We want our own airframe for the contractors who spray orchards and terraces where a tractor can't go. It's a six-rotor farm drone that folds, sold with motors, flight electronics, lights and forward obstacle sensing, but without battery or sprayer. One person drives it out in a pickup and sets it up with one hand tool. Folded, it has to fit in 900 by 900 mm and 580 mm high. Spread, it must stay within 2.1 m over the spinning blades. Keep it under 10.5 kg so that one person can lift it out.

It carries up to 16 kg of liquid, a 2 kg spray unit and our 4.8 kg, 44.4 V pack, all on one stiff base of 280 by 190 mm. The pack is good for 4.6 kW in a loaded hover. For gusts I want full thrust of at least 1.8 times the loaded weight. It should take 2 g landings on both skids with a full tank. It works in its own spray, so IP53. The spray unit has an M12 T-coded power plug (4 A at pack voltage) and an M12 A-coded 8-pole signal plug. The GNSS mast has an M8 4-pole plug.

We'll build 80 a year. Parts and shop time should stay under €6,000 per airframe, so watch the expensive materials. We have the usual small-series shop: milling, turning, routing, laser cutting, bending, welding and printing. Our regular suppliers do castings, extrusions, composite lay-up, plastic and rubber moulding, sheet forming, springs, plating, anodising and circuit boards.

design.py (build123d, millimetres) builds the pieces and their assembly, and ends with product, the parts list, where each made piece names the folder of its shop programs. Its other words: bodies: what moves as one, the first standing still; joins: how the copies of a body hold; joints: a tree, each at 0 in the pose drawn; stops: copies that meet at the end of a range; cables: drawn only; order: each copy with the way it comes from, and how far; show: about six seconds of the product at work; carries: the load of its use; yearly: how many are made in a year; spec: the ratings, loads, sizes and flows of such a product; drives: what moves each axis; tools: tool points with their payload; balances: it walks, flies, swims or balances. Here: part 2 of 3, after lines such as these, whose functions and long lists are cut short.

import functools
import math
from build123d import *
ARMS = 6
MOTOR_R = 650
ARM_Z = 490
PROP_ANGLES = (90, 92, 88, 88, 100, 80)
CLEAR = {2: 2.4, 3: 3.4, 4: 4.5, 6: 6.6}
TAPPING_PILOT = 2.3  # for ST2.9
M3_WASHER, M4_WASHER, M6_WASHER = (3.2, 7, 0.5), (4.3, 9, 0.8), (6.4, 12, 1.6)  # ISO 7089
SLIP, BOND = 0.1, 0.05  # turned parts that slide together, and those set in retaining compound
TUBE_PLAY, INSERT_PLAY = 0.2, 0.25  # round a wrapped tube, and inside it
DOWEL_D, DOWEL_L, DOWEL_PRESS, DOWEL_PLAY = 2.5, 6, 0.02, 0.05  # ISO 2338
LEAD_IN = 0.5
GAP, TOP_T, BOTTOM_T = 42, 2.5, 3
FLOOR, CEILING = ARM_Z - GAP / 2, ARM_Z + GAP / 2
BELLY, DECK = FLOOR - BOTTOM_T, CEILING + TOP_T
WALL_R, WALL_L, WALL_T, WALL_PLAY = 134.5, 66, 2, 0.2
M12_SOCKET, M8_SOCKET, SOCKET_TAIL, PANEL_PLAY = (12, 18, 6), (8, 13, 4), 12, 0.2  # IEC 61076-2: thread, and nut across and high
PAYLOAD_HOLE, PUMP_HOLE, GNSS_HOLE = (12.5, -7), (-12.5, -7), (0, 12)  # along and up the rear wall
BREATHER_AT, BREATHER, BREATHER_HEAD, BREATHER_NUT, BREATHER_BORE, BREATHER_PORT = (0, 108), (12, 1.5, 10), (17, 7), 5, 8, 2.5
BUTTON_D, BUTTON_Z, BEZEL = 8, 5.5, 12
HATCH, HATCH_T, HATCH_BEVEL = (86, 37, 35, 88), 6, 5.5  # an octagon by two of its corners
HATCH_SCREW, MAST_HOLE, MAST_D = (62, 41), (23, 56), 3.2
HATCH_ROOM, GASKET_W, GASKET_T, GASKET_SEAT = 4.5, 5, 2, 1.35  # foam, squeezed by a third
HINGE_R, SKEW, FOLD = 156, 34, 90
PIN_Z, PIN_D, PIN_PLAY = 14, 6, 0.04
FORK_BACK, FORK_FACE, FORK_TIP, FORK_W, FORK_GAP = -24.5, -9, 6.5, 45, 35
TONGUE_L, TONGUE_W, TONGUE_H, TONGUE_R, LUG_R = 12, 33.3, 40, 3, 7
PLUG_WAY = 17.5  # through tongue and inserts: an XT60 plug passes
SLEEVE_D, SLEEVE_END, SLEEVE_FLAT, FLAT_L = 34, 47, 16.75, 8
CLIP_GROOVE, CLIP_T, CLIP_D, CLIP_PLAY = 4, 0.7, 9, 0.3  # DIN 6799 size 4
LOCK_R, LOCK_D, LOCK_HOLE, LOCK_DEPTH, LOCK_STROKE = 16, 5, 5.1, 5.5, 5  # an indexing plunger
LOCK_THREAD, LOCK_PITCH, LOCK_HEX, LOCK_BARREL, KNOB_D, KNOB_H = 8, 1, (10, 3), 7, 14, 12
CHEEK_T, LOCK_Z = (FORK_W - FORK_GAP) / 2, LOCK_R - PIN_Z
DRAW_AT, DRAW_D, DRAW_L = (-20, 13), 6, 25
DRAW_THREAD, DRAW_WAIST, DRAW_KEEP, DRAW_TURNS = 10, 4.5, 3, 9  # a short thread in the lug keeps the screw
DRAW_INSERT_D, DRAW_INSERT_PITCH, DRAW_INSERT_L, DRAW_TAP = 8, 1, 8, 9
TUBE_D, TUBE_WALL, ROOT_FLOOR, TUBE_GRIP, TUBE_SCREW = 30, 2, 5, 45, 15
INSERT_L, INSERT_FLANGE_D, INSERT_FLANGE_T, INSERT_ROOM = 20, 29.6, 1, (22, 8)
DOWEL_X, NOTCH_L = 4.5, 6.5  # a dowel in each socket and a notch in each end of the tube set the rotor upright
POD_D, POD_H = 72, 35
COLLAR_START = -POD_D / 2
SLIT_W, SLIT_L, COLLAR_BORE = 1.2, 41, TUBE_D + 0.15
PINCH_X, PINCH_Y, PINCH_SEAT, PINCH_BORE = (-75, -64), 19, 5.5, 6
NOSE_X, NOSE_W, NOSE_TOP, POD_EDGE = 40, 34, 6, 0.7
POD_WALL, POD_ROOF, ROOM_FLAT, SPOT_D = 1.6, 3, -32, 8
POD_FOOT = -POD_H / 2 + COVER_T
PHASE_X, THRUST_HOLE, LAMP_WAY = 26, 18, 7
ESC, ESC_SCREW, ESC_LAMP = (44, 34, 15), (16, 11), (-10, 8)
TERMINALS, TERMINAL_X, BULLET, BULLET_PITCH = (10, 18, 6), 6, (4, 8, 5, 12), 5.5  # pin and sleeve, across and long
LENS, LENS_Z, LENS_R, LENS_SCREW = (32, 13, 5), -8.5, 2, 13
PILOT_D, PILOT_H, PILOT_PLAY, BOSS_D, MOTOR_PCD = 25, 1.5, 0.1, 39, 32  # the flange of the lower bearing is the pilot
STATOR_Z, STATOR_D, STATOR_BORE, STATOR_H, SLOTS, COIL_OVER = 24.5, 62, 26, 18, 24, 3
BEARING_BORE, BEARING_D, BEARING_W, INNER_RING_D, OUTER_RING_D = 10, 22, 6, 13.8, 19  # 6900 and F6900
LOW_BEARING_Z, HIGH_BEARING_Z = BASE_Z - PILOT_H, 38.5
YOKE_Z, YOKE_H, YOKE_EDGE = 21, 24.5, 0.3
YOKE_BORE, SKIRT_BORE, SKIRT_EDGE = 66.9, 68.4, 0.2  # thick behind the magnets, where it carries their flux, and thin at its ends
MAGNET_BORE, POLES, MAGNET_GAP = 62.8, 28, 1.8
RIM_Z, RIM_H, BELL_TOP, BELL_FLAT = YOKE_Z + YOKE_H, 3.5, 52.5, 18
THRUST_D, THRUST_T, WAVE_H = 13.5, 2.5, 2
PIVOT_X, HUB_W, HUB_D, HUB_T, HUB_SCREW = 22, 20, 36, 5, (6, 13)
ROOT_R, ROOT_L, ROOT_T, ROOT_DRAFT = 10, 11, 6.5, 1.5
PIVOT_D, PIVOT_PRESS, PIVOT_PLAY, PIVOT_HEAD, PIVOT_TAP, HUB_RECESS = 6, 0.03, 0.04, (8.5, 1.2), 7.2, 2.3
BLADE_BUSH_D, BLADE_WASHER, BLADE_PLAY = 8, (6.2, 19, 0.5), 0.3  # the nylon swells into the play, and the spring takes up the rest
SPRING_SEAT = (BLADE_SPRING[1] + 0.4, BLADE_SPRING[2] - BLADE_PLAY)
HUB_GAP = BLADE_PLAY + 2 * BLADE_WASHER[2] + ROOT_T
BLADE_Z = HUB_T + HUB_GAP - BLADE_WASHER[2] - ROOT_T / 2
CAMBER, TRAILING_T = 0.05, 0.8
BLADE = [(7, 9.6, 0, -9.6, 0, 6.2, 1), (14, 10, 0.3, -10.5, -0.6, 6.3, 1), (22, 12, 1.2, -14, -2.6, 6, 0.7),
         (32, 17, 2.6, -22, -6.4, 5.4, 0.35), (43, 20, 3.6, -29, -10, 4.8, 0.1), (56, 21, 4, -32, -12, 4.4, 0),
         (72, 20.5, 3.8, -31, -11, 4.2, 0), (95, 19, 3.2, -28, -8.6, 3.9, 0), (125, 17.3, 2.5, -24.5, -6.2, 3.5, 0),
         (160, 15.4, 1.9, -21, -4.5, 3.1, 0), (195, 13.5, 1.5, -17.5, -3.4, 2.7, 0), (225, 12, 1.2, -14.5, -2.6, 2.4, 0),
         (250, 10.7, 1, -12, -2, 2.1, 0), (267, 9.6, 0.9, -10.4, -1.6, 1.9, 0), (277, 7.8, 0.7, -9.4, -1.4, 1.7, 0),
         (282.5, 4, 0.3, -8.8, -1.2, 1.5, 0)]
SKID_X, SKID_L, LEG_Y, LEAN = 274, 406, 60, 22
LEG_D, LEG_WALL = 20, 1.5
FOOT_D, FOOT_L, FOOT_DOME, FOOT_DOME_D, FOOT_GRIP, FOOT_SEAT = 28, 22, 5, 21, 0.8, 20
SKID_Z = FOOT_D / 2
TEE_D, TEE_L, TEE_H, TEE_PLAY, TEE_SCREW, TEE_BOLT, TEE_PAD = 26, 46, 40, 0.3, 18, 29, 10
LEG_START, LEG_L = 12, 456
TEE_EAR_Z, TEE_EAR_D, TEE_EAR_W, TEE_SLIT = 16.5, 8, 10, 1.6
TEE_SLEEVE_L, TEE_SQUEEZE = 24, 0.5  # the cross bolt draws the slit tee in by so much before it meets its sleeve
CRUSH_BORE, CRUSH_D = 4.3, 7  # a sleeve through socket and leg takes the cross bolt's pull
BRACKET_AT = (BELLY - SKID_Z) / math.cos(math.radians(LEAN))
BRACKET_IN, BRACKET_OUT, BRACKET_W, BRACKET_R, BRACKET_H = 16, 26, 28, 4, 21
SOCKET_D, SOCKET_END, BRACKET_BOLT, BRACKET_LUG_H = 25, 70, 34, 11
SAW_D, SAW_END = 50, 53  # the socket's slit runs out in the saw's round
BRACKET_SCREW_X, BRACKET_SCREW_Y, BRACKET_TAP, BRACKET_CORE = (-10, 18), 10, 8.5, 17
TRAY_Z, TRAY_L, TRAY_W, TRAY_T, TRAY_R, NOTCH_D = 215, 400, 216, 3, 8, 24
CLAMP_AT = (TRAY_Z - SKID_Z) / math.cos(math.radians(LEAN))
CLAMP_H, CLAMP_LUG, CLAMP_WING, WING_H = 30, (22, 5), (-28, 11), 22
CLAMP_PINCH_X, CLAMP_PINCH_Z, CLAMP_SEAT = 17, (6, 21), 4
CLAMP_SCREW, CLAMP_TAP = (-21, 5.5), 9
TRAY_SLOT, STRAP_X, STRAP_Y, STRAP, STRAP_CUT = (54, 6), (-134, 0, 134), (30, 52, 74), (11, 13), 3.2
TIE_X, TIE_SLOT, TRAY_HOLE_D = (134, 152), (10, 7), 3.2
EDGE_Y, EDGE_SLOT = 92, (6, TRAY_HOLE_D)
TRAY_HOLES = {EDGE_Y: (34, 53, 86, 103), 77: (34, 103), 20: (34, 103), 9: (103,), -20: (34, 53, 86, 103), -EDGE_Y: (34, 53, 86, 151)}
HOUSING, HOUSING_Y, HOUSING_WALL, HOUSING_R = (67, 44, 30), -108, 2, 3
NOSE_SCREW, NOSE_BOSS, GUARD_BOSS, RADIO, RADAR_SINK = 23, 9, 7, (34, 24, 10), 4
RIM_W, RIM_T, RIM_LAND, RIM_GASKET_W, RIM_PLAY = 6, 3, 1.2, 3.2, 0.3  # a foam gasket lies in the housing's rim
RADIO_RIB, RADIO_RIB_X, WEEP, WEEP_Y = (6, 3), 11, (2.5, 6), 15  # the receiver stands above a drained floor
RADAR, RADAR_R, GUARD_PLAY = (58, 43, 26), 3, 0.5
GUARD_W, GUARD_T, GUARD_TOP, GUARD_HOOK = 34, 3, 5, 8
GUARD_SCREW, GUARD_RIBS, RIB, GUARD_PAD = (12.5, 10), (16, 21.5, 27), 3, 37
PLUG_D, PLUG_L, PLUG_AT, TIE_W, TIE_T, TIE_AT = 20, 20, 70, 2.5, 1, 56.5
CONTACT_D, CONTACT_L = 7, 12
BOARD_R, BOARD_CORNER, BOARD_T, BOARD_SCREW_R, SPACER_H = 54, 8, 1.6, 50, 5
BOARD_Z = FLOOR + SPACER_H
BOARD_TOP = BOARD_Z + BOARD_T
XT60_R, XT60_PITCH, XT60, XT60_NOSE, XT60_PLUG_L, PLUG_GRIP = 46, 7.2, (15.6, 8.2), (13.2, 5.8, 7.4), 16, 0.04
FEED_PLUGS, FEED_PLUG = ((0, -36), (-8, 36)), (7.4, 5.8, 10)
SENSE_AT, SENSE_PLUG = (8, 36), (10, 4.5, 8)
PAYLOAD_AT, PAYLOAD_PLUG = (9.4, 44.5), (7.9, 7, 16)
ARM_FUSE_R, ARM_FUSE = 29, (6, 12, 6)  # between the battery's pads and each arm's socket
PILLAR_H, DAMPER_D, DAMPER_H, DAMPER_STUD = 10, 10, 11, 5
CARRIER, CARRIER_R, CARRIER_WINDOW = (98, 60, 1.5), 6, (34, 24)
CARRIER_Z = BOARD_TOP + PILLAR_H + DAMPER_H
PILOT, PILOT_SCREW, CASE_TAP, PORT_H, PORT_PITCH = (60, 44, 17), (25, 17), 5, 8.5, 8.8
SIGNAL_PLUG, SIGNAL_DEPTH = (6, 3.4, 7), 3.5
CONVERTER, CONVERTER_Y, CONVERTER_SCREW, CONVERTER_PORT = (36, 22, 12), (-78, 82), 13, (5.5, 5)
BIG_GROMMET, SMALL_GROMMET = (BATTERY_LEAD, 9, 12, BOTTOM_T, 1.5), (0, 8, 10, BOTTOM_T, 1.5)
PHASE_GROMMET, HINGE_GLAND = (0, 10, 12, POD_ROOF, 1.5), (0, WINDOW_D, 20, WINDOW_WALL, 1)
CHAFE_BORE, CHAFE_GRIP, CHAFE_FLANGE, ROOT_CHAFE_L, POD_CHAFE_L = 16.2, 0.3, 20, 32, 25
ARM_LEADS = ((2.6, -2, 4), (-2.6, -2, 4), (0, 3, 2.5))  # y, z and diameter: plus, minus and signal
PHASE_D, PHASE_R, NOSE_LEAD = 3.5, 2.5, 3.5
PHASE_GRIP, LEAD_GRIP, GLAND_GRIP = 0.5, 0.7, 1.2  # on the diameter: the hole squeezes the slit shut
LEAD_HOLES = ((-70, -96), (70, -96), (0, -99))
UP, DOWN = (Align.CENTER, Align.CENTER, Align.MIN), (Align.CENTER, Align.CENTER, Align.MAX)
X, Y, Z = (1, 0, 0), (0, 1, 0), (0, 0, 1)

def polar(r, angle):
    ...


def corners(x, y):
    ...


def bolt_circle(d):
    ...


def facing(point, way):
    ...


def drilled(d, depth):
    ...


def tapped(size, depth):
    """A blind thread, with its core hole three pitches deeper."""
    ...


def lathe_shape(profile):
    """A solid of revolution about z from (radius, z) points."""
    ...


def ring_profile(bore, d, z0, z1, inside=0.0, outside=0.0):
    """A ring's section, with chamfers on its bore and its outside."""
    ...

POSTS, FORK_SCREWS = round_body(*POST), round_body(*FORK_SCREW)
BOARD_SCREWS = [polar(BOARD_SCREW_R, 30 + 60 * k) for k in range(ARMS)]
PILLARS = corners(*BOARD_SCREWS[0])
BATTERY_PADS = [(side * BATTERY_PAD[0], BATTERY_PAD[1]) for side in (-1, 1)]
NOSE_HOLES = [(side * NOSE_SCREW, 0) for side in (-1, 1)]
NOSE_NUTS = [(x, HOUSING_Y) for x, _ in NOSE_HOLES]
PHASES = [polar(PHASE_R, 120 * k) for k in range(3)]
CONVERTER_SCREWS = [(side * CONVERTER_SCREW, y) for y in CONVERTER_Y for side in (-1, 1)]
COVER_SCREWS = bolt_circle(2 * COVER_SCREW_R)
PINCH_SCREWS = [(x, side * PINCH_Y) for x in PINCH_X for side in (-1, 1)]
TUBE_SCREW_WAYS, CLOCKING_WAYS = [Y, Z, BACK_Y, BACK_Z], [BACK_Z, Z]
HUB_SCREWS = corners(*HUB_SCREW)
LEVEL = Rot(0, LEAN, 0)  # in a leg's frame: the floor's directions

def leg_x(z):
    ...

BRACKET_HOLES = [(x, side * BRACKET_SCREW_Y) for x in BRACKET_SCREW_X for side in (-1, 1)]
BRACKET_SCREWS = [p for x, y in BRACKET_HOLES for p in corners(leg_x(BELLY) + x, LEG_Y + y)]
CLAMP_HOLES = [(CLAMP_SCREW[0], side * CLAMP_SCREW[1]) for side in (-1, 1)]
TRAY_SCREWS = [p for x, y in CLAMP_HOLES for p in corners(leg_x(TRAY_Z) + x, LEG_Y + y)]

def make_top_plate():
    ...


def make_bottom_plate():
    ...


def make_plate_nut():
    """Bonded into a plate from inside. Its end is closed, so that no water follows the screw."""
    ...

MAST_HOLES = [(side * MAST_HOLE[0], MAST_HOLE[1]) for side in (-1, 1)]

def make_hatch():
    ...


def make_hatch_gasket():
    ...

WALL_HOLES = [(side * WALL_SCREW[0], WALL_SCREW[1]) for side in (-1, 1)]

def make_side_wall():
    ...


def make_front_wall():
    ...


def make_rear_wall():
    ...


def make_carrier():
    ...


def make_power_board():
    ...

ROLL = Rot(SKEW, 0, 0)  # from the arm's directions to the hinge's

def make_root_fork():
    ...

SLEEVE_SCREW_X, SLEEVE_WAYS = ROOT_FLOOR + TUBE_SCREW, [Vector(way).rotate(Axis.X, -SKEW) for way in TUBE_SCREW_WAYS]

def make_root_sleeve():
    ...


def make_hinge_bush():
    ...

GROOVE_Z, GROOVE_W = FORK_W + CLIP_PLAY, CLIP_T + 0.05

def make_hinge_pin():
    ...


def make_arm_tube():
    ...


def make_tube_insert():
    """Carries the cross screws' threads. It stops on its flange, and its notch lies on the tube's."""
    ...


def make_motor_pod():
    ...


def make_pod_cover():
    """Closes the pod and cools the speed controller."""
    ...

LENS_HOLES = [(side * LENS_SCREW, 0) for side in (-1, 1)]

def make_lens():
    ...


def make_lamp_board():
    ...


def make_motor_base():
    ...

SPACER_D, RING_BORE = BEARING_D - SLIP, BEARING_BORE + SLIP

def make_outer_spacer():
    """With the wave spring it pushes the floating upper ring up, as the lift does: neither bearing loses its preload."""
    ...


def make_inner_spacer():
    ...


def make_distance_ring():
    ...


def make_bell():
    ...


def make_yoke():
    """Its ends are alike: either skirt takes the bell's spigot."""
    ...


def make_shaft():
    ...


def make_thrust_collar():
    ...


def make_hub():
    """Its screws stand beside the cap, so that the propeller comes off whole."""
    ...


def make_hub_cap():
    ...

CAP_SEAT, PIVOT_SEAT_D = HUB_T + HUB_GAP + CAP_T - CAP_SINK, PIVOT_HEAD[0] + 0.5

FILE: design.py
PIVOT_R, PIVOT_FOOT_R, PIVOT_STEP = (PIVOT_D - PIVOT_PLAY) / 2, (PIVOT_D + PIVOT_PRESS) / 2, HUB_T - SPRING_SEAT[1]
PIVOT_OUTSIDE = [(PIVOT_R - 0.3, CAP_SEAT), (PIVOT_R, CAP_SEAT - 0.3), (PIVOT_R, PIVOT_STEP + LEAD_IN), (PIVOT_FOOT_R, PIVOT_STEP),
                 (PIVOT_FOOT_R, PIVOT_HEAD[1]), (PIVOT_HEAD[0] / 2, PIVOT_HEAD[1]), (PIVOT_HEAD[0] / 2, 0)]


def make_pivot_sleeve():
    """Pressed through the hub from below and fitted in the cap: it takes the blade's pull in double shear, and its screw none."""
    with BuildPart() as sleeve:
        add(lathe_shape([(0, CAP_SEAT), *PIVOT_OUTSIDE, (0, 0)]))
        with Locations((0, 0, CAP_SEAT)):
            tapped(4, PIVOT_TAP)
    return sleeve.part


def make_blade_bush():
    return lathe_shape(ring_profile(PIVOT_D, BLADE_BUSH_D, -ROOT_T / 2, ROOT_T / 2))


def camber_point(row, u):
    """The point of a blade section's middle line at the share u of its chord."""
    span, lead_y, lead_z, trail_y, trail_z, _, neck = row
    arch = 4 * CAMBER * (1 - neck) * (lead_y - trail_y) * u * (1 - u)
    return Vector(span, lead_y + (trail_y - lead_y) * u, lead_z + (trail_z - lead_z) * u + arch)


def blade_section(row):
    thick, neck = row[5:]
    points = []
    for step in range(-10, 11):
        u = 1 - math.cos(math.pi * step / 20)
        foil, oval = 2.6 * math.sqrt(u) * (1 - u), 2 * math.sqrt(u * max(1 - u, 0))
        half = (thick - TRAILING_T / 2) / 2 * (foil + (oval - foil) * neck) + TRAILING_T / 2 * u
        points.append(camber_point(row, u) + Vector(0, 0, math.copysign(half, step)))
    return Face(Wire([Edge.make_spline(points, parameters=list(range(21))), Edge.make_line(points[-1], points[0])]))


@functools.cache
def make_blade_ccw():
    with BuildPart() as blade:
        loft([blade_section(row) for row in BLADE])
        with BuildSketch() as root:
            Circle(ROOT_R)
            Rectangle(ROOT_L, 2 * ROOT_R, align=(Align.MIN, Align.CENTER))
        extrude(amount=ROOT_T / 2, both=True, taper=ROOT_DRAFT)
        Cylinder(BLADE_BUSH_D / 2, ROOT_T, mode=Mode.SUBTRACT)  # moulded round its bush
    return blade.part


def make_blade_cw():
    with BuildPart() as blade:
        add(make_blade_ccw())
        mirror(about=Plane.XZ, mode=Mode.REPLACE)
    return blade.part


# ================================================================ landing gear

LEG_HOLES = (TEE_BOLT - LEG_START, BRACKET_AT - BRACKET_BOLT - LEG_START)
SOCKET_FLOOR, CRUSH_HOLE = LEG_START + LEG_L - BRACKET_AT, CRUSH_D + SLIP


def make_leg():
    with BuildPart() as leg:
        with BuildSketch():
            Circle(LEG_D / 2)
            Circle(LEG_D / 2 - LEG_WALL, mode=Mode.SUBTRACT)
        extrude(amount=LEG_L)
        with Locations(*[facing((LEG_D / 2, 0, z), (1, 0, 0)) for z in LEG_HOLES]):
            drilled(CRUSH_HOLE, LEG_D)
    return leg.part


def make_skid():
    with BuildPart() as skid:
        with BuildSketch(Plane.XZ):
            Circle(LEG_D / 2)
            Circle(LEG_D / 2 - LEG_WALL, mode=Mode.SUBTRACT)
        extrude(amount=SKID_L / 2, both=True)
    return skid.part


def bracket_outline():
    with BuildSketch() as outline:
        with Locations(((BRACKET_OUT - BRACKET_IN) / 2, 0)):
            RectangleRounded(BRACKET_IN + BRACKET_OUT, BRACKET_W, BRACKET_R)
    return outline.sketch


BRACKET_PINCH_Z, SAW_X = BRACKET_LUG_H / 2 - SOCKET_END, (LEG_D + TUBE_PLAY + SAW_D) / 2 - 1


def pinch_hole():
    """For an M3 screw across a slit lug, from the side of the socket."""
    drilled(PINCH_BORE, SOCKET_D / 2 - CLAMP_SEAT)
    drilled(CLEAR[3], SOCKET_D / 2)
    drilled(3, SOCKET_D)


def make_leg_bracket():
    """Its origin is where the leg's axis meets the bottom plate. Its mouth is slit and pinches the leg."""
    with BuildPart() as bracket:
        extrude(Pos(0, 0, -BRACKET_H) * bracket_outline(), 2 * BRACKET_H)
        with Locations((0, 0, -BRACKET_H)):
            Cylinder(SOCKET_D / 2, SOCKET_END - BRACKET_H, align=DOWN)
        extrude(Pos(0, 0, -SOCKET_END) * clamp_outline(CLAMP_LUG), BRACKET_LUG_H, dir=Z)
        split(bisect_by=Plane(LEVEL), keep=Keep.BOTTOM)
        with BuildSketch(Plane.XZ):
            with Locations((SAW_X, -SAW_END - SAW_D / 2)):
                SlotCenterToCenter(SAW_D, SAW_D, rotation=90)
        extrude(amount=SLIT_W / 2, both=True, mode=Mode.SUBTRACT)
        with Locations(facing((CLAMP_PINCH_X, SOCKET_D / 2, BRACKET_PINCH_Z), Y)):
            pinch_hole()
        with Locations(facing((0, 0, -SOCKET_END), (0, 0, -1))):
            drilled(LEG_D + TUBE_PLAY, SOCKET_END + SOCKET_FLOOR)
            drilled(BRACKET_CORE, 2 * SOCKET_END)
            Cone((LEG_D + TUBE_PLAY) / 2, (LEG_D + TUBE_PLAY) / 2 + LEAD_IN, LEAD_IN, align=DOWN, mode=Mode.SUBTRACT)
        with Locations(facing((SOCKET_D / 2, 0, -BRACKET_BOLT), (1, 0, 0))):
            drilled(CRUSH_HOLE, SOCKET_D)
        with Locations(*[LEVEL * Pos(x, y) for x, y in BRACKET_HOLES]):
            tapped(4, BRACKET_TAP)
    return bracket.part


def clamp_outline(*ends):
    """The collar, with straight flanks out to each end (x, half width)."""
    r = SOCKET_D / 2
    with BuildSketch() as outline:
        Circle(r)
        for x, half in ends:
            tx, ty = polar(r, math.degrees(math.atan2(half, abs(x)) + math.acos(r / math.hypot(x, half))))
            way = 1 if x > 0 else -1
            Polygon((way * tx, -way * ty), (x, -way * half), (x, way * half), (way * tx, way * ty), align=None)
        fillet([v for v in outline.vertices() if abs(v.X) > r + 1], BRACKET_R)
    return outline.sketch


def make_tray_clamp():
    """Its origin is where the leg's axis meets the top of the tray."""
    with BuildPart() as clamp:
        extrude(Pos(0, 0, WING_H) * clamp_outline(CLAMP_LUG, CLAMP_WING), 2 * WING_H, dir=(0, 0, -1))
        extrude(Pos(0, 0, WING_H) * clamp_outline(CLAMP_LUG), CLAMP_H - WING_H, dir=(0, 0, 1))
        split(bisect_by=Plane(LEVEL), keep=Keep.TOP)
        with Locations((0, 0, CLAMP_H)):
            drilled(LEG_D + TUBE_PLAY, 2 * CLAMP_H)
            Cone((LEG_D + TUBE_PLAY) / 2, (LEG_D + TUBE_PLAY) / 2 + LEAD_IN, LEAD_IN, align=DOWN, mode=Mode.SUBTRACT)
            Box(SOCKET_D, SLIT_W, 2 * CLAMP_H, align=(Align.MIN, Align.CENTER, Align.MAX), mode=Mode.SUBTRACT)
        with Locations(*[facing((CLAMP_PINCH_X, SOCKET_D / 2, z), (0, 1, 0)) for z in CLAMP_PINCH_Z]):
            pinch_hole()
        with Locations(*[LEVEL * facing((x, y, 0), (0, 0, -1)) for x, y in CLAMP_HOLES]):
            tapped(4, CLAMP_TAP)
    return clamp.part


TEE_SEAT = (TEE_SLEEVE_L + TEE_SQUEEZE) / 2


def make_skid_tee():
    """Slit from the top down to the skid: the cross bolt closes it on the leg, and the screw in its ear on the skid."""
    with BuildPart() as tee:
        add(lathe_shape(ring_profile(0, TEE_D, -TEE_L / 2, TEE_L / 2, outside=1)), rotation=(90, 0, 0))
        add(lathe_shape([(0, 0), (TEE_D / 2 - 0.2, 0), (TEE_D / 2 - 0.2, TEE_H - 1), (TEE_D / 2 - 1.2, TEE_H), (0, TEE_H)]))
        with Locations(*[facing((side * TEE_SEAT, 0, TEE_BOLT), (side, 0, 0)) for side in (-1, 1)]):
            Cylinder(TEE_PAD / 2, 1, align=UP, mode=Mode.SUBTRACT)  # the washer's seat
            drilled(CRUSH_D + TEE_PLAY, TEE_SEAT)
        with BuildSketch(Plane.YZ):
            with Locations((TEE_SCREW, TEE_EAR_Z / 2)):
                SlotCenterToCenter(TEE_EAR_Z, TEE_EAR_D, rotation=90)
            with Locations((TEE_SCREW, TEE_EAR_Z)):
                Circle(CLEAR[3] / 2, mode=Mode.SUBTRACT)
        extrude(amount=TEE_EAR_W / 2, both=True)
        Box(TEE_SLIT, TEE_L, TEE_H, align=UP, mode=Mode.SUBTRACT)
        Cylinder((LEG_D + TEE_PLAY) / 2, TEE_L, rotation=(90, 0, 0), mode=Mode.SUBTRACT)
        with Locations((0, 0, TEE_H)):
            drilled(LEG_D + TEE_PLAY, TEE_H - LEG_START)
        with Locations((0, 0, TEE_H), *[facing((0, side * TEE_L / 2, 0), (0, side, 0)) for side in (-1, 1)]):
            Cone((LEG_D + TEE_PLAY) / 2, (LEG_D + TEE_PLAY) / 2 + LEAD_IN, LEAD_IN, align=DOWN, mode=Mode.SUBTRACT)
    return tee.part


def make_foot():
    with BuildPart() as foot:
        Cylinder(FOOT_D / 2, FOOT_L, align=UP)
        fillet(foot.edges().filter_by(GeomType.CIRCLE).group_by(Axis.Z)[-1], 2)
        Cylinder(FOOT_DOME_D / 2, FOOT_L + FOOT_DOME, align=UP)
        fillet(foot.edges().group_by(Axis.Z)[-1], 4)
        with Locations(facing((0, 0, 0), (0, 0, -1))):
            drilled(LEG_D - FOOT_GRIP, FOOT_SEAT)
            Cone((LEG_D - FOOT_GRIP) / 2, (LEG_D - FOOT_GRIP) / 2 + 1, 1, align=DOWN, mode=Mode.SUBTRACT)
    return foot.part


STRAP_SLOTS = [(x, side * y) for x in STRAP_X for y in STRAP_Y for side in (-1, 1)]
TIE_SLOTS = [(side * x, 0) for x in TIE_X for side in (-1, 1)]
EDGE_SLOTS = [(0, side * EDGE_Y) for side in (-1, 1)]
TRAY_GRID = sorted({(side * x, y) for y, row in TRAY_HOLES.items() for x in row for side in (-1, 1)})


def strap_slot():
    """A U cut round a small tongue."""
    with BuildSketch() as slot:
        with Locations((0, (STRAP[1] - STRAP_CUT) / 2)):
            SlotOverall(STRAP[0], STRAP_CUT)
        with GridLocations(STRAP[0] - STRAP_CUT, 0, 2, 1):
            SlotOverall(STRAP[1], STRAP_CUT, rotation=90)
    return slot.sketch


def make_tray():
    with BuildPart() as tray:
        with BuildSketch():
            RectangleRounded(TRAY_L, TRAY_W, TRAY_R)
            with Locations(*corners(leg_x(TRAY_Z) + NOTCH_D / 2, LEG_Y)):
                SlotCenterToCenter(NOTCH_D, NOTCH_D, mode=Mode.SUBTRACT)
            SlotOverall(*TRAY_SLOT, mode=Mode.SUBTRACT)
            with Locations(*STRAP_SLOTS):
                add(strap_slot(), mode=Mode.SUBTRACT)
            with Locations(*TIE_SLOTS):
                RectangleRounded(*TIE_SLOT, STRAP_CUT / 2, mode=Mode.SUBTRACT)
            with Locations(*EDGE_SLOTS):
                SlotOverall(*EDGE_SLOT, mode=Mode.SUBTRACT)
            with Locations(*TRAY_GRID):
                Circle(TRAY_HOLE_D / 2, mode=Mode.SUBTRACT)
            with Locations(*TRAY_SCREWS):
                Circle(CLEAR[4] / 2, mode=Mode.SUBTRACT)
        extrude(amount=TRAY_T)
    return tray.part


# ================================================================ under the nose

GUARD_HOLES = [(side * GUARD_SCREW[0], -GUARD_SCREW[1]) for side in (-1, 1)]
FRONT = -HOUSING[1] / 2


def rim_outline(inset):
    with BuildSketch() as outline:
        RectangleRounded(HOUSING[0] - 2 * inset, HOUSING[1] - 2 * inset, max(HOUSING_R - inset, 1))
    return outline.sketch


def make_radio_gasket():
    with BuildPart() as gasket:
        extrude(rim_outline(RIM_LAND + RIM_PLAY), GASKET_T)
        extrude(rim_outline(RIM_LAND + RIM_PLAY + RIM_GASKET_W), GASKET_T, mode=Mode.SUBTRACT)
    return gasket.part


RADIO_FLOOR = HOUSING_WALL - HOUSING[2]
RADIO_Z = RADIO_FLOOR + RADIO_RIB[1]


def make_radio_housing():
    """Its origin lies against the bottom plate, on which its rim seals. It drains at its four corners, beside the radar."""
    length, width, height = HOUSING
    with BuildPart() as housing:
        with BuildSketch():
            RectangleRounded(length, width, HOUSING_R)
        extrude(amount=-height)
        with BuildSketch():
            RectangleRounded(length - 2 * HOUSING_WALL, width - 2 * HOUSING_WALL, HOUSING_R / 2)
            with Locations(*[(x + math.copysign(NOSE_BOSS / 2, x), y) for x, y in NOSE_HOLES]):
                SlotCenterToCenter(NOSE_BOSS, NOSE_BOSS, mode=Mode.SUBTRACT)
        extrude(amount=RADIO_FLOOR, mode=Mode.SUBTRACT)
        extrude(rim_outline(0) - rim_outline(RIM_W), -RIM_T)
        extrude(rim_outline(RIM_LAND) - rim_outline(RIM_LAND + RIM_GASKET_W + 2 * RIM_PLAY), -GASKET_SEAT, mode=Mode.SUBTRACT)
        with BuildSketch(Plane.XY.offset(RADIO_FLOOR)):
            with GridLocations(2 * RADIO_RIB_X, 0, 2, 1):
                Rectangle(RADIO_RIB[0], RADIO[1])
        extrude(amount=RADIO_RIB[1])
        with BuildSketch(Plane.XY.offset(RADIO_FLOOR)):
            with Locations(*corners((length - WEEP[0]) / 2 - HOUSING_WALL, WEEP_Y)):
                RectangleRounded(*WEEP, 1)
        extrude(amount=-HOUSING_WALL, mode=Mode.SUBTRACT)
        with Locations(*[facing((x, FRONT, z), (0, -1, 0)) for x, z in GUARD_HOLES]):
            Cylinder(GUARD_BOSS / 2, 9, align=DOWN)
            drilled(TAPPING_PILOT, 8)
        with Locations(*NOSE_HOLES):
            drilled(CLEAR[4], height)
    return housing.part


def make_radar_guard():
    """A ribbed bumper in front of the housing. The radar looks forward through its plain pad."""
    foot = -HOUSING[2] - RADAR[2] - GUARD_PLAY
    with BuildPart() as guard:
        with BuildSketch(Plane.YZ):
            with BuildLine():
                Polyline((0, -GUARD_TOP), (-GUARD_T, -GUARD_TOP), (-GUARD_T, -GUARD_PAD + RIB), (-GUARD_T - RIB, -GUARD_PAD),
                         (-GUARD_T - RIB, foot - GUARD_T + 1), (-GUARD_T - RIB + 1, foot - GUARD_T), (GUARD_HOOK, foot - GUARD_T),
                         (GUARD_HOOK, foot), (0, foot), close=True)
            make_face()
            with Locations(*[(-GUARD_T, -z) for z in GUARD_RIBS]):
                RectangleRounded(2 * RIB - 0.4, RIB, 1)
        extrude(amount=GUARD_W / 2, both=True)
        with Locations(*[facing((x, -GUARD_T, z), (0, -1, 0)) for x, z in GUARD_HOLES]):
            drilled(CLEAR[3], GUARD_T)
    return guard.part


# ================================================================ bought parts

def key_socket(top, across, depth):
    with BuildPart() as socket:
        with BuildSketch(Plane.XY.offset(top)):
            RegularPolygon(across / 2, 6, major_radius=False)
        extrude(amount=-depth)
    return socket.part


@functools.cache
def make_screw(standard, d, length):
    r = d / 2
    if standard == "ISO4762":
        R, key = {2: (1.9, 1.5), 3: (2.75, 2.5), 4: (3.5, 3)}[d]
        head, top = [(r, 0), (R, 0), (R, 0.9 * d), (0.9 * R, d)], d
    elif standard == "ISO7380":
        R, key, top = {3: (2.85, 2, 1.65), 4: (3.8, 2.5, 2.2)}[d]
        head = [(r, 0), (R, 0), (R, 0.15 * top), (0.9 * R, 0.42 * top), (0.7 * R, 0.75 * top), (0.45 * R, top)]
    elif standard == "ISO10642":
        head, top, key = [(r, -1.86), (3.36, 0)], 0, 2
    else:
        head, top, key = [(r, 0), (2.75, 0), (2.75, 1.4), (1.8, 2.4)], 2.4, 2
    with BuildPart() as screw:
        add(lathe_shape([(0, -length), (0.8 * r, -length), (r, 0.2 * r - length), *head, (0, top)]))
        add(key_socket(top, key, 0.35 * d), mode=Mode.SUBTRACT)
    return screw.part


def make_hexagon(across, height, bore, collar=0.0):
    with BuildPart() as nut:
        with BuildSketch():
            RegularPolygon(across / 2, 6, major_radius=False)
        extrude(amount=height)
        if collar:
            Cylinder(0.46 * across, height + collar, align=UP)
        Cylinder(bore / 2, height + collar, align=UP, mode=Mode.SUBTRACT)
    return nut.part


def make_ring(bore, d, height):
    return lathe_shape(ring_profile(bore, d, 0, height))


def make_dowel():
    return lathe_shape(ring_profile(0, DOWEL_D, 0, DOWEL_L, outside=DOWEL_D / 10))


def make_e_clip():
    with BuildPart() as clip:
        with BuildSketch():
            Circle(CLIP_D / 2)
            Circle(CLIP_GROOVE / 2, mode=Mode.SUBTRACT)
            Rectangle(CLIP_D, 0.85 * CLIP_GROOVE, align=(Align.MIN, Align.CENTER), mode=Mode.SUBTRACT)
        extrude(amount=CLIP_T)
    return clip.part


def make_grommet(bore, hole, flange, panel, lip):
    r, waist, R = bore / 2, hole / 2, flange / 2
    return lathe_shape([(r, -lip), (R, -lip), (R, 0), (waist, 0), (waist, panel), (R, panel), (R, panel + lip), (r, panel + lip)])


def make_gland(size, grip, leads):
    """A solid grommet. Squeezed in its hole, it closes on the leads (x, y, diameter)."""
    _, hole, _, panel, _ = size
    with BuildPart() as gland:
        add(make_grommet(*size))
        Cylinder((hole + grip) / 2, panel, align=UP)
        for x, y, d in leads:
            with Locations((x, y)):
                Hole(d / 2)
    return gland.part


def make_chafe_sleeve(length):
    bore, r, flange = CHAFE_BORE / 2, (PLUG_WAY + CHAFE_GRIP) / 2, CHAFE_FLANGE / 2
    return lathe_shape([(bore, -1), (flange, -1), (flange, 0), (r, 0), (r, length - 1), (r - 0.3, length), (bore, length)])


def make_lock_body():
    """Its origin lies on the cheek."""
    with BuildPart() as body:
        add(make_hexagon(*LOCK_HEX, LOCK_HOLE))
        add(lathe_shape(ring_profile(LOCK_HOLE, LOCK_THREAD, -CHEEK_T, LOCK_HEX[1] + LOCK_BARREL)))
    return body.part

def make_lock_pin():
    """The plunger's pin and mushroom knob. Its spring lies in the body."""
    r, tip, top, skirt = (LOCK_D - PIN_PLAY) / 2, -CHEEK_T - LOCK_STROKE, LOCK_HEX[1] + KNOB_H, LOCK_HEX[0] / 2
    hollow, roof = LOCK_THREAD / 2 + SLIP, LOCK_HEX[1] + LOCK_BARREL + LEAD_IN
    return lathe_shape([(0, tip), (r - LEAD_IN, tip), (r, tip + LEAD_IN), (r, roof), (hollow, roof), (hollow, LOCK_HEX[1]), (skirt, LOCK_HEX[1]),
                        (skirt, top - 6), (KNOB_D / 2, top - 4), (KNOB_D / 2, top - 1), (KNOB_D / 2 - 1, top), (0, top)])


def make_draw_screw():
    """An ISO 4762 head on a waisted shank, threaded at its tip only."""
    r, waist, head, start = DRAW_D / 2, DRAW_WAIST / 2, 5, DRAW_THREAD - DRAW_L
    with BuildPart() as screw:
        add(lathe_shape([(0, -DRAW_L), (waist, -DRAW_L), (r, r - waist - DRAW_L), (r, start), (waist, start + LEAD_IN), (waist, 0),
                         (head, 0), (head, DRAW_D - LEAD_IN), (head - LEAD_IN, DRAW_D), (0, DRAW_D)]))
        add(key_socket(DRAW_D, 5, DRAW_D / 2), mode=Mode.SUBTRACT)
    return screw.part


def make_breather():
    """Its origin lies on the belly. Water on the floor runs in at the cross port, and out through the porous disc in the head."""
    (d, _, length), (across, height) = BREATHER, BREATHER_HEAD
    with BuildPart() as breather:
        add(make_hexagon(across, height, BREATHER_BORE), rotation=(180, 0, 0))
        add(make_ring(BREATHER_BORE, d, length))
        with Locations((0, 0, -height / 2)):
            Cylinder(d / 2, 2)
        with Locations((0, 0, BOTTOM_T)):
            Box(2 * d, BREATHER_PORT, BREATHER_PORT, mode=Mode.SUBTRACT)
    return breather.part


def make_breather_nut():
    with BuildPart() as nut:
        add(make_hexagon(BREATHER_HEAD[0], BREATHER_NUT, BREATHER[0]))
        with PolarLocations(0, 3):
            Box(2 * BREATHER_HEAD[0], BREATHER_PORT, BREATHER_PORT, mode=Mode.SUBTRACT)
    return nut.part


def make_flanged_ring():
    with BuildPart() as ring:
        add(make_ring(INNER_RING_D + 0.2, BEARING_D, BEARING_W))
        add(make_ring(INNER_RING_D + 0.2, PILOT_D, PILOT_H))
    return ring.part


def make_blanking_plug():
    r, skin = MAST_D / 2, HATCH_ROOM - HATCH_T
    return lathe_shape([(0, skin - 2), (r - 0.3, skin - 2), (r + 0.4, skin), (r, skin), (r, 0), (3, 0), (2.4, 0.7), (0, 0.7)])


def make_signal_plug(grip=0.0):
    """Keyed by two cut corners. Its origin lies in the mouth of its socket."""
    width, height, length = SIGNAL_PLUG
    with BuildPart() as plug:
        with BuildSketch(Plane.XY.offset(-SIGNAL_DEPTH)) as section:
            Rectangle(width - grip, height - grip)
            chamfer(section.vertices().group_by(Axis.Y)[-1], height / 4)
        extrude(amount=length)
    return plug.part


def port(x, y, z, heading):
    """A socket in the side of a case: its z points out."""
    return Location(Plane((x, y, z), x_dir=(*polar(1, heading + 90), 0), z_dir=(*polar(1, heading), 0)))


def make_case(size, radius, taps=(), depth=CASE_TAP, ports=()):
    """A bought unit's case, standing on z = 0, with M3 holes in its underside and signal sockets in its sides."""
    with BuildPart() as case:
        with BuildSketch():
            RectangleRounded(*size[:2], radius)
        extrude(amount=size[2])
        chamfer(case.edges().group_by(Axis.Z)[-1], min(1, radius / 2))
        for x, y in taps:
            with Locations(facing((x, y, 0), (0, 0, -1))):
                drilled(3, depth)
        for place in ports:
            add(place * make_signal_plug(PLUG_GRIP), mode=Mode.SUBTRACT)
    return case.part


# The autopilot's sockets. Those of the six arms come first.
PILOT_PORTS = {name: port(x, y, PORT_H, heading) for name, (x, y, heading) in {
    "arm 1": (PILOT[0] / 2, 0, 0), "arm 2": (2.5 * PORT_PITCH, PILOT[1] / 2, 90), "arm 3": (-2.5 * PORT_PITCH, PILOT[1] / 2, 90),
    "arm 4": (-PILOT[0] / 2, 0, 180), "arm 5": (-2.5 * PORT_PITCH, -PILOT[1] / 2, 270), "arm 6": (2.5 * PORT_PITCH, -PILOT[1] / 2, 270),
    **{name: ((k - 1.5) * PORT_PITCH, PILOT[1] / 2, 90) for k, name in enumerate(("payload", "supply", "sensing", "mast"))},
    **{name: ((k - 1) * PORT_PITCH, -PILOT[1] / 2, 270) for k, name in enumerate(("radio", "button", "radar"))}}.items()}
RADAR_SUPPLY, LAMP_PORT = port(-CONVERTER[0] / 2, *CONVERTER_PORT, 180), port(ESC_LAMP[0], ESC[1] / 2, ESC_LAMP[1], 90)
BULLET_PORTS = [port(TERMINAL_X, row * BULLET_PITCH, ESC[2] + TERMINALS[2] / 2, 180) for row in (0, 1, -1)]


def make_speed_controller():
    with BuildPart() as controller:
        add(make_case(ESC, 3, corners(*ESC_SCREW), ports=[LAMP_PORT]))
        with Locations((TERMINAL_X, 0, ESC[2])):
            Box(*TERMINALS, align=(Align.MIN, Align.CENTER, Align.MIN))
        with Locations(*BULLET_PORTS):
            drilled(BULLET[0] - PLUG_GRIP, BULLET[1] + LEAD_IN)
    return controller.part


def make_phase_plug():
    pin_d, pin_l, d, length = BULLET
    return lathe_shape([(0, -pin_l), (pin_d / 2 - LEAD_IN, -pin_l), (pin_d / 2, LEAD_IN - pin_l), (pin_d / 2, 0), (d / 2, 0), (d / 2, length), (0, length)])


def make_panel_socket(d, across):
    """With its sealing cap on. Its origin lies on the outside of the wall."""
    with BuildPart() as socket:
        add(make_hexagon(across - 2, 3, d))
        add(lathe_shape([(0, -SOCKET_TAIL), (d / 2, -SOCKET_TAIL), (d / 2, 3), (d / 2 + 1, 3), (d / 2 + 1, 8), (d / 2, 9), (0, 9)]))
    return socket.part


def make_radar():
    """Hangs from z = 0."""
    with BuildPart() as radar:
        add(make_case(RADAR, RADAR_R), rotation=(180, 0, 0))
        with Locations(*[facing((x, y, -RADAR[2]), (0, 0, -1)) for x, y in NOSE_HOLES]):
            drilled(SPOT_D, RADAR_SINK)
            drilled(CLEAR[4], RADAR[2])
    return radar.part


def make_stator():
    """62 x 18, 24 wound teeth."""
    with BuildPart() as stator:
        with BuildSketch():
            Circle(BOSS_D / 2)
            Circle(STATOR_BORE / 2, mode=Mode.SUBTRACT)
            with PolarLocations(24.5, SLOTS):
                Rectangle(12, 2.4)
            with PolarLocations(STATOR_D / 2 - 0.85, SLOTS):
                Rectangle(1.4, 6)
        extrude(amount=STATOR_H)
        with Locations((0, 0, STATOR_H / 2)):
            with PolarLocations(24.7, SLOTS):
                Box(9, 4.9, STATOR_H + 2 * COIL_OVER)
    return stator.part


def make_magnet_ring():
    with BuildPart() as ring:
        with BuildSketch():
            Circle((YOKE_BORE - SLIP) / 2)
            Circle(MAGNET_BORE / 2, mode=Mode.SUBTRACT)
            with PolarLocations(MAGNET_BORE / 2, POLES):
                Rectangle(2, MAGNET_GAP, mode=Mode.SUBTRACT)
        extrude(amount=STATOR_H)
    return ring.part


def make_damper():
    with BuildPart() as damper:
        Cylinder(DAMPER_D / 2, DAMPER_H, align=UP)
        Cylinder(1.5, DAMPER_STUD, align=DOWN)
        with Locations((0, 0, DAMPER_H)):
            drilled(3, 4.5)
    return damper.part


def keyed(width, height):
    """The XT60 section: two corners are cut off, so that it mates one way only."""
    with BuildSketch(Plane.YZ) as section:
        with Locations((0, XT60[1] / 2)):
            Rectangle(width, height)
        chamfer(section.vertices().group_by(Axis.X)[0], height / 4)
    return section.sketch


def make_xt60_socket():
    with BuildPart() as socket:
        extrude(keyed(*XT60), XT60_R - BOARD_R - 2)
        extrude(keyed(*XT60_NOSE[:2]), XT60_NOSE[2])
    return socket.part


def make_xt60_plug():
    with BuildPart() as plug:
        extrude(keyed(*XT60), XT60_PLUG_L)
        extrude(keyed(XT60_NOSE[0] - PLUG_GRIP, XT60_NOSE[1] - PLUG_GRIP), XT60_NOSE[2], mode=Mode.SUBTRACT)
    return plug.part


def make_arming_button():
    with BuildPart() as button:
        add(make_case((BEZEL, BEZEL, 2), 1))
        add(make_case((BEZEL - 3, BEZEL - 3, 3.5), 1))
        Cylinder(BUTTON_D / 2, 14, align=DOWN)
    return button.part


def make_battery_plug(socket):
    """One pole. Plus has a socket and minus a pin, so that the pack goes on one way only."""
    with BuildPart() as plug:
        Cylinder(PLUG_D / 2, PLUG_L, align=UP)
        fillet(plug.edges().filter_by(GeomType.CIRCLE), 1.5)
        for z in range(6, PLUG_L - 2, 3):  # grip rings
            add(lathe_shape(ring_profile(PLUG_D - 1.2, PLUG_D + 1, z, z + 1)), mode=Mode.SUBTRACT)
        add(make_ring(0, CONTACT_D, CONTACT_L) if socket else make_ring(CONTACT_D, 2 * CONTACT_D, CONTACT_L), mode=Mode.SUBTRACT)
    return plug.part


PLUG_Y = (SOCKET_D + PLUG_D) / 2


def make_cable_tie():
    def band(more):
        big, small = SOCKET_D / 2 + more, PLUG_D / 2 + more
        slant = math.degrees(math.asin((big - small) / PLUG_Y))
        (ax, ay), (bx, by) = polar(big, slant), polar(small, slant)
        with BuildSketch() as outline:
            Circle(big)
            with PolarLocations(0, 2):
                with Locations((0, PLUG_Y)):
                    Circle(small)
                Polygon((ax, ay), (bx, PLUG_Y + by), (-bx, PLUG_Y + by), (-ax, ay), align=None)
        return outline.sketch

    with BuildPart() as tie:
        extrude(band(TIE_T), TIE_W / 2, both=True)
        with Locations((-PLUG_D / 2 - 2.5, PLUG_Y - 4, 0)):
            Box(4, 5, TIE_W + 1)
        extrude(band(0), TIE_W, both=True, mode=Mode.SUBTRACT)
    return tie.part


# ================================================================ places

ARM = [Pos(0, 0, ARM_Z) * Rot(0, 0, 60 * k) for k in range(ARMS)]
ROOT = [arm * Pos(HINGE_R, 0, 0) for arm in ARM]
HINGE = [root * ROLL for root in ROOT]
LOCK = [hinge * facing((0, FORK_W / 2, LOCK_Z), Y) for hinge in HINGE]
DRAW = [root * facing((0, *DRAW_AT), X) for root in ROOT]
POD = [arm * Pos(MOTOR_R, 0, 0) for arm in ARM]
CONTROLLER = [pod * Pos(0, 0, POD_FOOT) for pod in POD]
ROTOR = [pod * Rot(0, 0, angle) for pod, angle in zip(POD, PROP_ANGLES)]
HUB = [rotor * Pos(0, 0, BELL_TOP) for rotor in ROTOR]
PIVOT = [hub * Rot(0, 0, turn) * Pos(PIVOT_X, 0, BLADE_Z) for hub in HUB for turn in (0, 180)]
LAMP_AT = [pod * Location(Plane((NOSE_X, 0, LENS_Z), x_dir=(0, 1, 0), z_dir=(1, 0, 0))) for pod in POD]
WALL = [Rot(0, 0, 60 * k - 90) * Pos(0, 0, ARM_Z) * Location(Plane.YZ.offset(WALL_R)) for k in range(ARMS)]  # the first is the front
SKID = [Rot(0, 0, turn) * Pos(SKID_X, 0, SKID_Z) * Rot(0, -LEAN, 0) for turn in (0, 180)]
LEG = [skid * Pos(0, side * LEG_Y, 0) for skid in SKID for side in (-1, 1)]  # the last is front left
TEE = [leg * Rot(0, 0, turn) for leg, turn in zip(LEG, (180, 0) * 2)]
BRACKET = [leg * Pos(0, 0, BRACKET_AT) for leg in LEG]
CLAMP = [leg * Pos(0, 0, CLAMP_AT) for leg in LEG]
CROSS = [leg * Pos(0, 0, z) for z in (BRACKET_AT - BRACKET_BOLT, TEE_BOLT) for leg in LEG]
NOSE = Pos(0, HOUSING_Y, BELLY)
OUTLET = [Rot(0, 0, 60 * k) * Pos(BOARD_R, 0, BOARD_TOP) for k in range(ARMS)]
PLUG, RETURN = [BRACKET[-1] * Pos(0, side * PLUG_Y, -PLUG_AT) for side in (1, -1)]
PILOT_Z = CARRIER_Z + CARRIER[2]
PORT = {name: Pos(0, 0, PILOT_Z) * place for name, place in PILOT_PORTS.items()} | {"radar supply": Pos(0, CONVERTER_Y[0], FLOOR) * RADAR_SUPPLY}
PAYLOAD_PLACE, PUMP_PLACE, MAST_PLACE = [WALL[3] * Pos(*hole) for hole in (PAYLOAD_HOLE, PUMP_HOLE, GNSS_HOLE)]
CONVERTER_TAPS = [(side * CONVERTER_SCREW, 0) for side in (-1, 1)]
FLIP = Rot(180, 0, 0)
ALONG_X, AGAINST_X, ALONG_Y, AGAINST_Y = Rot(0, 90, 0), Rot(0, -90, 0), Rot(-90, 0, 0), Rot(90, 0, 0)

if __name__ == "__main__":
    def cap(d, length):
        return make_screw("ISO4762", d, length)

    def button(d, length):
        return make_screw("ISO7380", d, length)

    def tapping(length):
        return make_screw("TAPPING", 2.9, length)

    def copies(piece, places):
        return [place * piece for place in places]

    def spots(points, z, turn=Rot(0, 0, 0)):
        return [Pos(x, y, z) * turn for x, y in points]

    def each(frames, places):
        return [frame * place for frame in frames for place in places]

    def lifted(frames, *heights):
        return each(frames, [Pos(0, 0, z) for z in heights])

    def seats(frames, half):
        """Where a cross bolt's head and its nut bear, in turn."""
        return each(frames, [turn * Pos(0, 0, half) for turn in (ALONG_X, AGAINST_X)])

    cross_seats, ear_seats = seats(CROSS[:4], SOCKET_D / 2) + seats(CROSS[4:], TEE_SEAT), seats(each(TEE, [Pos(0, TEE_SCREW, TEE_EAR_Z)]), TEE_EAR_W / 2)
    on_cross_washers, on_ear_washers = lifted(cross_seats, M4_WASHER[2]), lifted(ear_seats, M3_WASHER[2])
    assembly = Compound(children=[
        Pos(0, 0, BELLY) * make_bottom_plate(),  # Bottom plate-1
        Pos(0, 0, CEILING) * make_top_plate(),  # Top plate-1
        Pos(0, 0, DECK) * make_hatch(),  # Hatch-1
        Pos(0, 0, DECK) * make_hatch_gasket(),  # Hatch gasket-1
        *copies(make_plate_nut(), spots(corners(*HATCH_SCREW), CEILING) + spots(NOSE_NUTS, FLOOR, FLIP)),  # Plate nut
        *copies(cap(4, 12), spots(corners(*HATCH_SCREW), DECK + HATCH_T)),  # Hatch screw
        *copies(make_blanking_plug(), spots(MAST_HOLES, DECK + HATCH_T)),  # Blanking plug
        *copies(make_root_fork(), ROOT),  # Root fork
        *copies(cap(4, 10), spots(POSTS, DECK)),  # Rim screw
        *copies(make_screw("ISO10642", 3, 8), spots(FORK_SCREWS, DECK)),  # Deck screw
        *copies(button(4, 10), spots(POSTS, BELLY, FLIP)),  # Post screw
        *copies(button(3, 8), spots(FORK_SCREWS, BELLY, FLIP)),  # Belly screw
        WALL[0] * make_front_wall(),  # Front wall-1
        WALL[3] * make_rear_wall(),  # Rear wall-1
        *copies(make_side_wall(), WALL[1:3] + WALL[4:]),  # Side wall
        *copies(button(3, 8), each(WALL, spots(WALL_HOLES, WALL_T))),  # Wall screw
        WALL[0] * Pos(0, BUTTON_Z, WALL_T) * make_arming_button(),  # Arming button-1
        WALL[0] * Pos(0, BUTTON_Z, 0) * FLIP * make_hexagon(13, 4, BUTTON_D),  # Button nut-1
        PAYLOAD_PLACE * Pos(0, 0, WALL_T) * make_panel_socket(*M12_SOCKET[:2]),  # Payload socket-1
        PUMP_PLACE * Pos(0, 0, WALL_T) * make_panel_socket(*M12_SOCKET[:2]),  # Pump socket-1
        *copies(make_hexagon(*M12_SOCKET[1:], M12_SOCKET[0]), each([PAYLOAD_PLACE, PUMP_PLACE], [FLIP])),  # Payload nut
        MAST_PLACE * Pos(0, 0, WALL_T) * make_panel_socket(*M8_SOCKET[:2]),  # Mast socket-1
        MAST_PLACE * FLIP * make_hexagon(*M8_SOCKET[1:], M8_SOCKET[0]),  # Mast nut-1
        Pos(*BREATHER_AT, BELLY) * make_breather(),  # Breather-1
        Pos(*BREATHER_AT, FLOOR) * make_breather_nut(),  # Breather nut-1

        Pos(0, 0, BOARD_Z) * make_power_board(),  # Power board-1
        *copies(make_ring(3.2, 6, SPACER_H), spots(BOARD_SCREWS, FLOOR)),  # Board spacer
        *copies(button(3, 14), spots(BOARD_SCREWS, BELLY, FLIP)),  # Board screw
        *copies(make_hexagon(5.5, 2.4, 3, 1.6), spots(BOARD_SCREWS[1::3], BOARD_TOP)),  # Board nut
        *copies(make_hexagon(5.5, PILLAR_H, 3), spots(PILLARS, BOARD_TOP)),  # Pillar
        *copies(make_damper(), spots(PILLARS, BOARD_TOP + PILLAR_H)),  # Damper
        Pos(0, 0, CARRIER_Z) * make_carrier(),  # Carrier-1
        *copies(button(3, 5), spots(PILLARS, PILOT_Z)),  # Carrier screw
        Pos(0, 0, PILOT_Z) * make_case(PILOT, 4, corners(*PILOT_SCREW), ports=PILOT_PORTS.values()),  # Autopilot-1
        *copies(make_signal_plug(), PORT.values()),  # Signal plug
        *copies(button(3, 6), spots(corners(*PILOT_SCREW), CARRIER_Z, FLIP)),  # Autopilot screw
        *copies(make_xt60_socket(), OUTLET),  # Arm socket
        *copies(make_xt60_plug(), OUTLET),  # Arm plug
        *copies(make_case(FEED_PLUG, 0.6), spots(FEED_PLUGS, BOARD_TOP)),  # Feed connector
        Pos(*SENSE_AT, BOARD_TOP) * make_case(SENSE_PLUG, 0.6),  # Sense connector-1
        Pos(*PAYLOAD_AT, BOARD_TOP) * make_case(PAYLOAD_PLUG, 0.6),  # Payload connector-1
        *copies(make_case(ARM_FUSE, 0.6), each(OUTLET, [Pos(ARM_FUSE_R - BOARD_R, 0, 0)])),  # Arm fuse
        Pos(0, CONVERTER_Y[0], FLOOR) * make_case(CONVERTER, 2, CONVERTER_TAPS, 6, [RADAR_SUPPLY]),  # Radar converter-1
        Pos(0, CONVERTER_Y[1], FLOOR) * make_case(CONVERTER, 2, CONVERTER_TAPS, 6),  # Avionics converter-1
        *copies(button(3, 8), spots(CONVERTER_SCREWS, BELLY, FLIP)),  # Converter screw
        *copies(make_grommet(*BIG_GROMMET), spots(BATTERY_PADS, BELLY)),  # Battery grommet
        *copies(make_gland(SMALL_GROMMET, LEAD_GRIP, [(0, 0, NOSE_LEAD)]), spots(LEAD_HOLES, BELLY)),  # Lead grommet

        NOSE * make_radio_housing(),  # Radio housing-1
        NOSE * Pos(0, 0, -GASKET_SEAT) * make_radio_gasket(),  # Radio gasket-1
        NOSE * Pos(0, 0, RADIO_Z) * make_case(RADIO, 2),  # Radio receiver-1
        NOSE * Pos(0, 0, -HOUSING[2]) * make_radar(),  # Radar-1
        *copies(cap(4, 60), each([NOSE], spots(NOSE_HOLES, RADAR_SINK - HOUSING[2] - RADAR[2], FLIP))),  # Nose screw
        NOSE * Pos(0, FRONT, 0) * make_radar_guard(),  # Radar guard-1
        *copies(tapping(9.5), [NOSE * Pos(x, FRONT - GUARD_T, z) * AGAINST_Y for x, z in GUARD_HOLES]),  # Guard screw
        PLUG * make_battery_plug(socket=True),  # Battery plug-1
        RETURN * make_battery_plug(socket=False),  # Return plug-1
        BRACKET[-1] * Pos(0, 0, -TIE_AT) * make_cable_tie(),  # Cable tie-1

        *copies(make_leg_bracket(), BRACKET),  # Leg bracket
        *copies(button(4, 10), spots(BRACKET_SCREWS, FLOOR)),  # Bracket screw
        *copies(make_leg(), lifted(LEG, LEG_START)),  # Leg
        *copies(cap(3, 10), each(BRACKET, [Pos(CLAMP_PINCH_X, CLAMP_SEAT, BRACKET_PINCH_Z) * ALONG_Y])),  # Leg pinch screw
        *copies(make_ring(CRUSH_BORE, CRUSH_D, SOCKET_D), each(CROSS[:4], [ALONG_X * Pos(0, 0, -SOCKET_D / 2)])),  # Crush sleeve
        *copies(make_ring(CRUSH_BORE, CRUSH_D, TEE_SLEEVE_L), each(CROSS[4:], [ALONG_X * Pos(0, 0, -TEE_SLEEVE_L / 2)])),  # Tee sleeve
        *copies(make_ring(*M4_WASHER), cross_seats),  # Cross washer
        *copies(cap(4, 35), on_cross_washers[:8:2]),  # Leg bolt
        *copies(cap(4, 35), on_cross_washers[8::2]),  # Tee bolt
        *copies(make_hexagon(7, 3.2, 4, 1.8), on_cross_washers[1::2]),  # Cross nut
        *copies(make_tray_clamp(), CLAMP),  # Tray clamp
        *copies(cap(3, 10), each(CLAMP, [Pos(CLAMP_PINCH_X, CLAMP_SEAT, z) * ALONG_Y for z in CLAMP_PINCH_Z])),  # Clamp screw
        Pos(0, 0, TRAY_Z - TRAY_T) * make_tray(),  # Tray-1
        *copies(button(4, 10), spots(TRAY_SCREWS, TRAY_Z - TRAY_T, FLIP)),  # Tray screw
        *copies(make_skid_tee(), TEE),  # Skid tee
        *copies(make_ring(*M3_WASHER), ear_seats),  # Tee washer
        *copies(cap(3, 16), on_ear_washers[::2]),  # Tee screw
        *copies(make_hexagon(5.5, 2.4, 3, 1.6), on_ear_washers[1::2]),  # Tee nut
        *copies(make_skid(), SKID),  # Skid
        *copies(make_foot(), each(SKID, [turn * Pos(0, 0, SKID_L / 2 - FOOT_SEAT) for turn in (AGAINST_Y, ALONG_Y)])),  # Foot

        *copies(make_hinge_pin(), each(HINGE, [Pos(0, FORK_W / 2, -PIN_Z) * AGAINST_Y])),  # Hinge pin
        *copies(make_e_clip(), each(HINGE, [Pos(0, FORK_W / 2 - GROOVE_Z, -PIN_Z) * AGAINST_Y * Rot(0, 0, 180)])),  # Hinge clip
        *copies(make_lock_body(), LOCK),  # Lock body
        *copies(make_lock_pin(), LOCK),  # Lock pin
        *copies(make_ring(DRAW_D, DRAW_INSERT_D, DRAW_INSERT_L), lifted(DRAW, FORK_FACE - DRAW_INSERT_L)),  # Draw insert
        *copies(make_ring(*M6_WASHER), lifted(DRAW, TONGUE_L / 2)),  # Draw washer
        *copies(make_draw_screw(), lifted(DRAW, TONGUE_L / 2 + M6_WASHER[2])),  # Draw screw
        *copies(make_gland(HINGE_GLAND, GLAND_GRIP, [(-z, y, d) for y, z, d in ARM_LEADS]), each(ROOT, [Pos(FORK_BACK, 0, 0) * ALONG_X])),  # Hinge gland
        *copies(make_root_sleeve(), HINGE),  # Root sleeve
        *copies(make_hinge_bush(), each(HINGE, [Pos(0, TONGUE_W / 2, -PIN_Z) * AGAINST_Y, Pos(0, -TONGUE_W / 2, -PIN_Z) * ALONG_Y])),  # Hinge bush
        *copies(button(4, 8), each(ROOT, [facing(Vector(SLEEVE_SCREW_X, 0, 0) + Vector(way) * SLEEVE_FLAT, way) for way in TUBE_SCREW_WAYS])),  # Sleeve screw
        *copies(make_arm_tube(), each(ROOT, [Pos(ROOT_FLOOR + INSERT_FLANGE_T, 0, 0)])),  # Arm tube
        *copies(make_tube_insert(), each(ARM, [Pos(HINGE_R + ROOT_FLOOR, 0, 0), Pos(MOTOR_R + COLLAR_START, 0, 0) * Rot(0, 0, 180)])),  # Tube insert
        *copies(make_dowel(), each(ARM, [Pos(HINGE_R + ROOT_FLOOR + DOWEL_X, 0, -SLEEVE_D / 2), Pos(MOTOR_R + COLLAR_START - DOWEL_X, 0, -POD_H / 2)])),  # Dowel
        *copies(make_chafe_sleeve(ROOT_CHAFE_L), each(ROOT, [Pos(-TONGUE_L / 2, 0, 0) * ALONG_X])),  # Root chafe sleeve

        *copies(make_motor_pod(), POD),  # Motor pod
        *copies(cap(3, 12), each(POD, spots(PINCH_SCREWS, PINCH_SEAT))),  # Pinch screw
        *copies(button(4, 8), each(POD, [facing(Vector(COLLAR_START - TUBE_SCREW, 0, 0) + Vector(way) * SLEEVE_FLAT, way) for way in CLOCKING_WAYS])),  # Clocking screw
        *copies(make_pod_cover(), lifted(POD, -POD_H / 2)),  # Pod cover
        *copies(button(3, 8), each(POD, spots(COVER_SCREWS, -POD_H / 2, FLIP))),  # Cover screw
        *copies(make_speed_controller(), CONTROLLER),  # Speed controller
        *copies(make_phase_plug(), each(CONTROLLER, BULLET_PORTS)),  # Phase plug
        *copies(make_signal_plug(), each(CONTROLLER, [LAMP_PORT])),  # Lamp plug
        *copies(button(3, 6), each(POD, spots(corners(*ESC_SCREW), -POD_H / 2, FLIP))),  # Controller screw
        *copies(make_gland(PHASE_GROMMET, PHASE_GRIP, [(x, y, PHASE_D) for x, y in PHASES]), each(POD, [Pos(PHASE_X, 0, POD_H / 2 - POD_ROOF)])),  # Phase grommet
        *copies(make_chafe_sleeve(POD_CHAFE_L), each(POD, [Pos(ROOM_FLAT, 0, 0) * AGAINST_X])),  # Pod chafe sleeve
        *copies(make_lamp_board(), LAMP_AT),  # Lamp board
        *copies(make_lens(), LAMP_AT),  # Lens
        *copies(cap(2, 8), each(LAMP_AT, spots(LENS_HOLES, LENS[2]))),  # Lens screw

        *copies(make_motor_base(), POD),  # Motor base
        *copies(make_ring(*M4_WASHER), each(POD, spots(bolt_circle(MOTOR_PCD), POD_H / 2 - POD_ROOF, FLIP))),  # Motor washer
        *copies(cap(4, 10), each(POD, spots(bolt_circle(MOTOR_PCD), POD_H / 2 - POD_ROOF - M4_WASHER[2], FLIP))),  # Motor screw
        *copies(make_stator(), lifted(POD, STATOR_Z)),  # Stator
        *copies(make_flanged_ring(), lifted(POD, LOW_BEARING_Z)),  # Flanged outer ring
        *copies(make_ring(BEARING_BORE, INNER_RING_D, BEARING_W), lifted(POD, LOW_BEARING_Z)),  # Flanged inner ring
        *copies(make_ring(INNER_RING_D + 0.2, BEARING_D, BEARING_W), lifted(POD, HIGH_BEARING_Z)),  # Bearing outer ring
        *copies(make_ring(BEARING_BORE, INNER_RING_D, BEARING_W), lifted(POD, HIGH_BEARING_Z)),  # Bearing inner ring
        *copies(make_outer_spacer(), lifted(POD, LOW_BEARING_Z + BEARING_W)),  # Outer spacer
        *copies(make_ring(OUTER_RING_D, SPACER_D - SLIP, WAVE_H), lifted(POD, HIGH_BEARING_Z - WAVE_H)),  # Wave spring
        *copies(make_inner_spacer(), lifted(ROTOR, LOW_BEARING_Z + BEARING_W)),  # Inner spacer
        *copies(make_bell(), ROTOR),  # Bell
        *copies(make_yoke(), lifted(ROTOR, YOKE_Z)),  # Yoke
        *copies(make_magnet_ring(), lifted(ROTOR, STATOR_Z)),  # Magnet ring
        *copies(make_shaft(), ROTOR),  # Shaft
        *copies(make_distance_ring(), lifted(ROTOR, HIGH_BEARING_Z + BEARING_W)),  # Distance ring
        *copies(make_thrust_collar(), lifted(ROTOR, LOW_BEARING_Z - THRUST_T)),  # Thrust collar
        *copies(button(4, 10), each(ROTOR, [Pos(0, 0, LOW_BEARING_Z - THRUST_T) * FLIP])),  # Shaft screw

        *copies(make_hub(), HUB),  # Hub
        *copies(cap(3, 10), each(HUB, spots(HUB_SCREWS, HUB_T))),  # Hub screw
        *copies(make_hub_cap(), lifted(HUB, HUB_T + HUB_GAP)),  # Hub cap
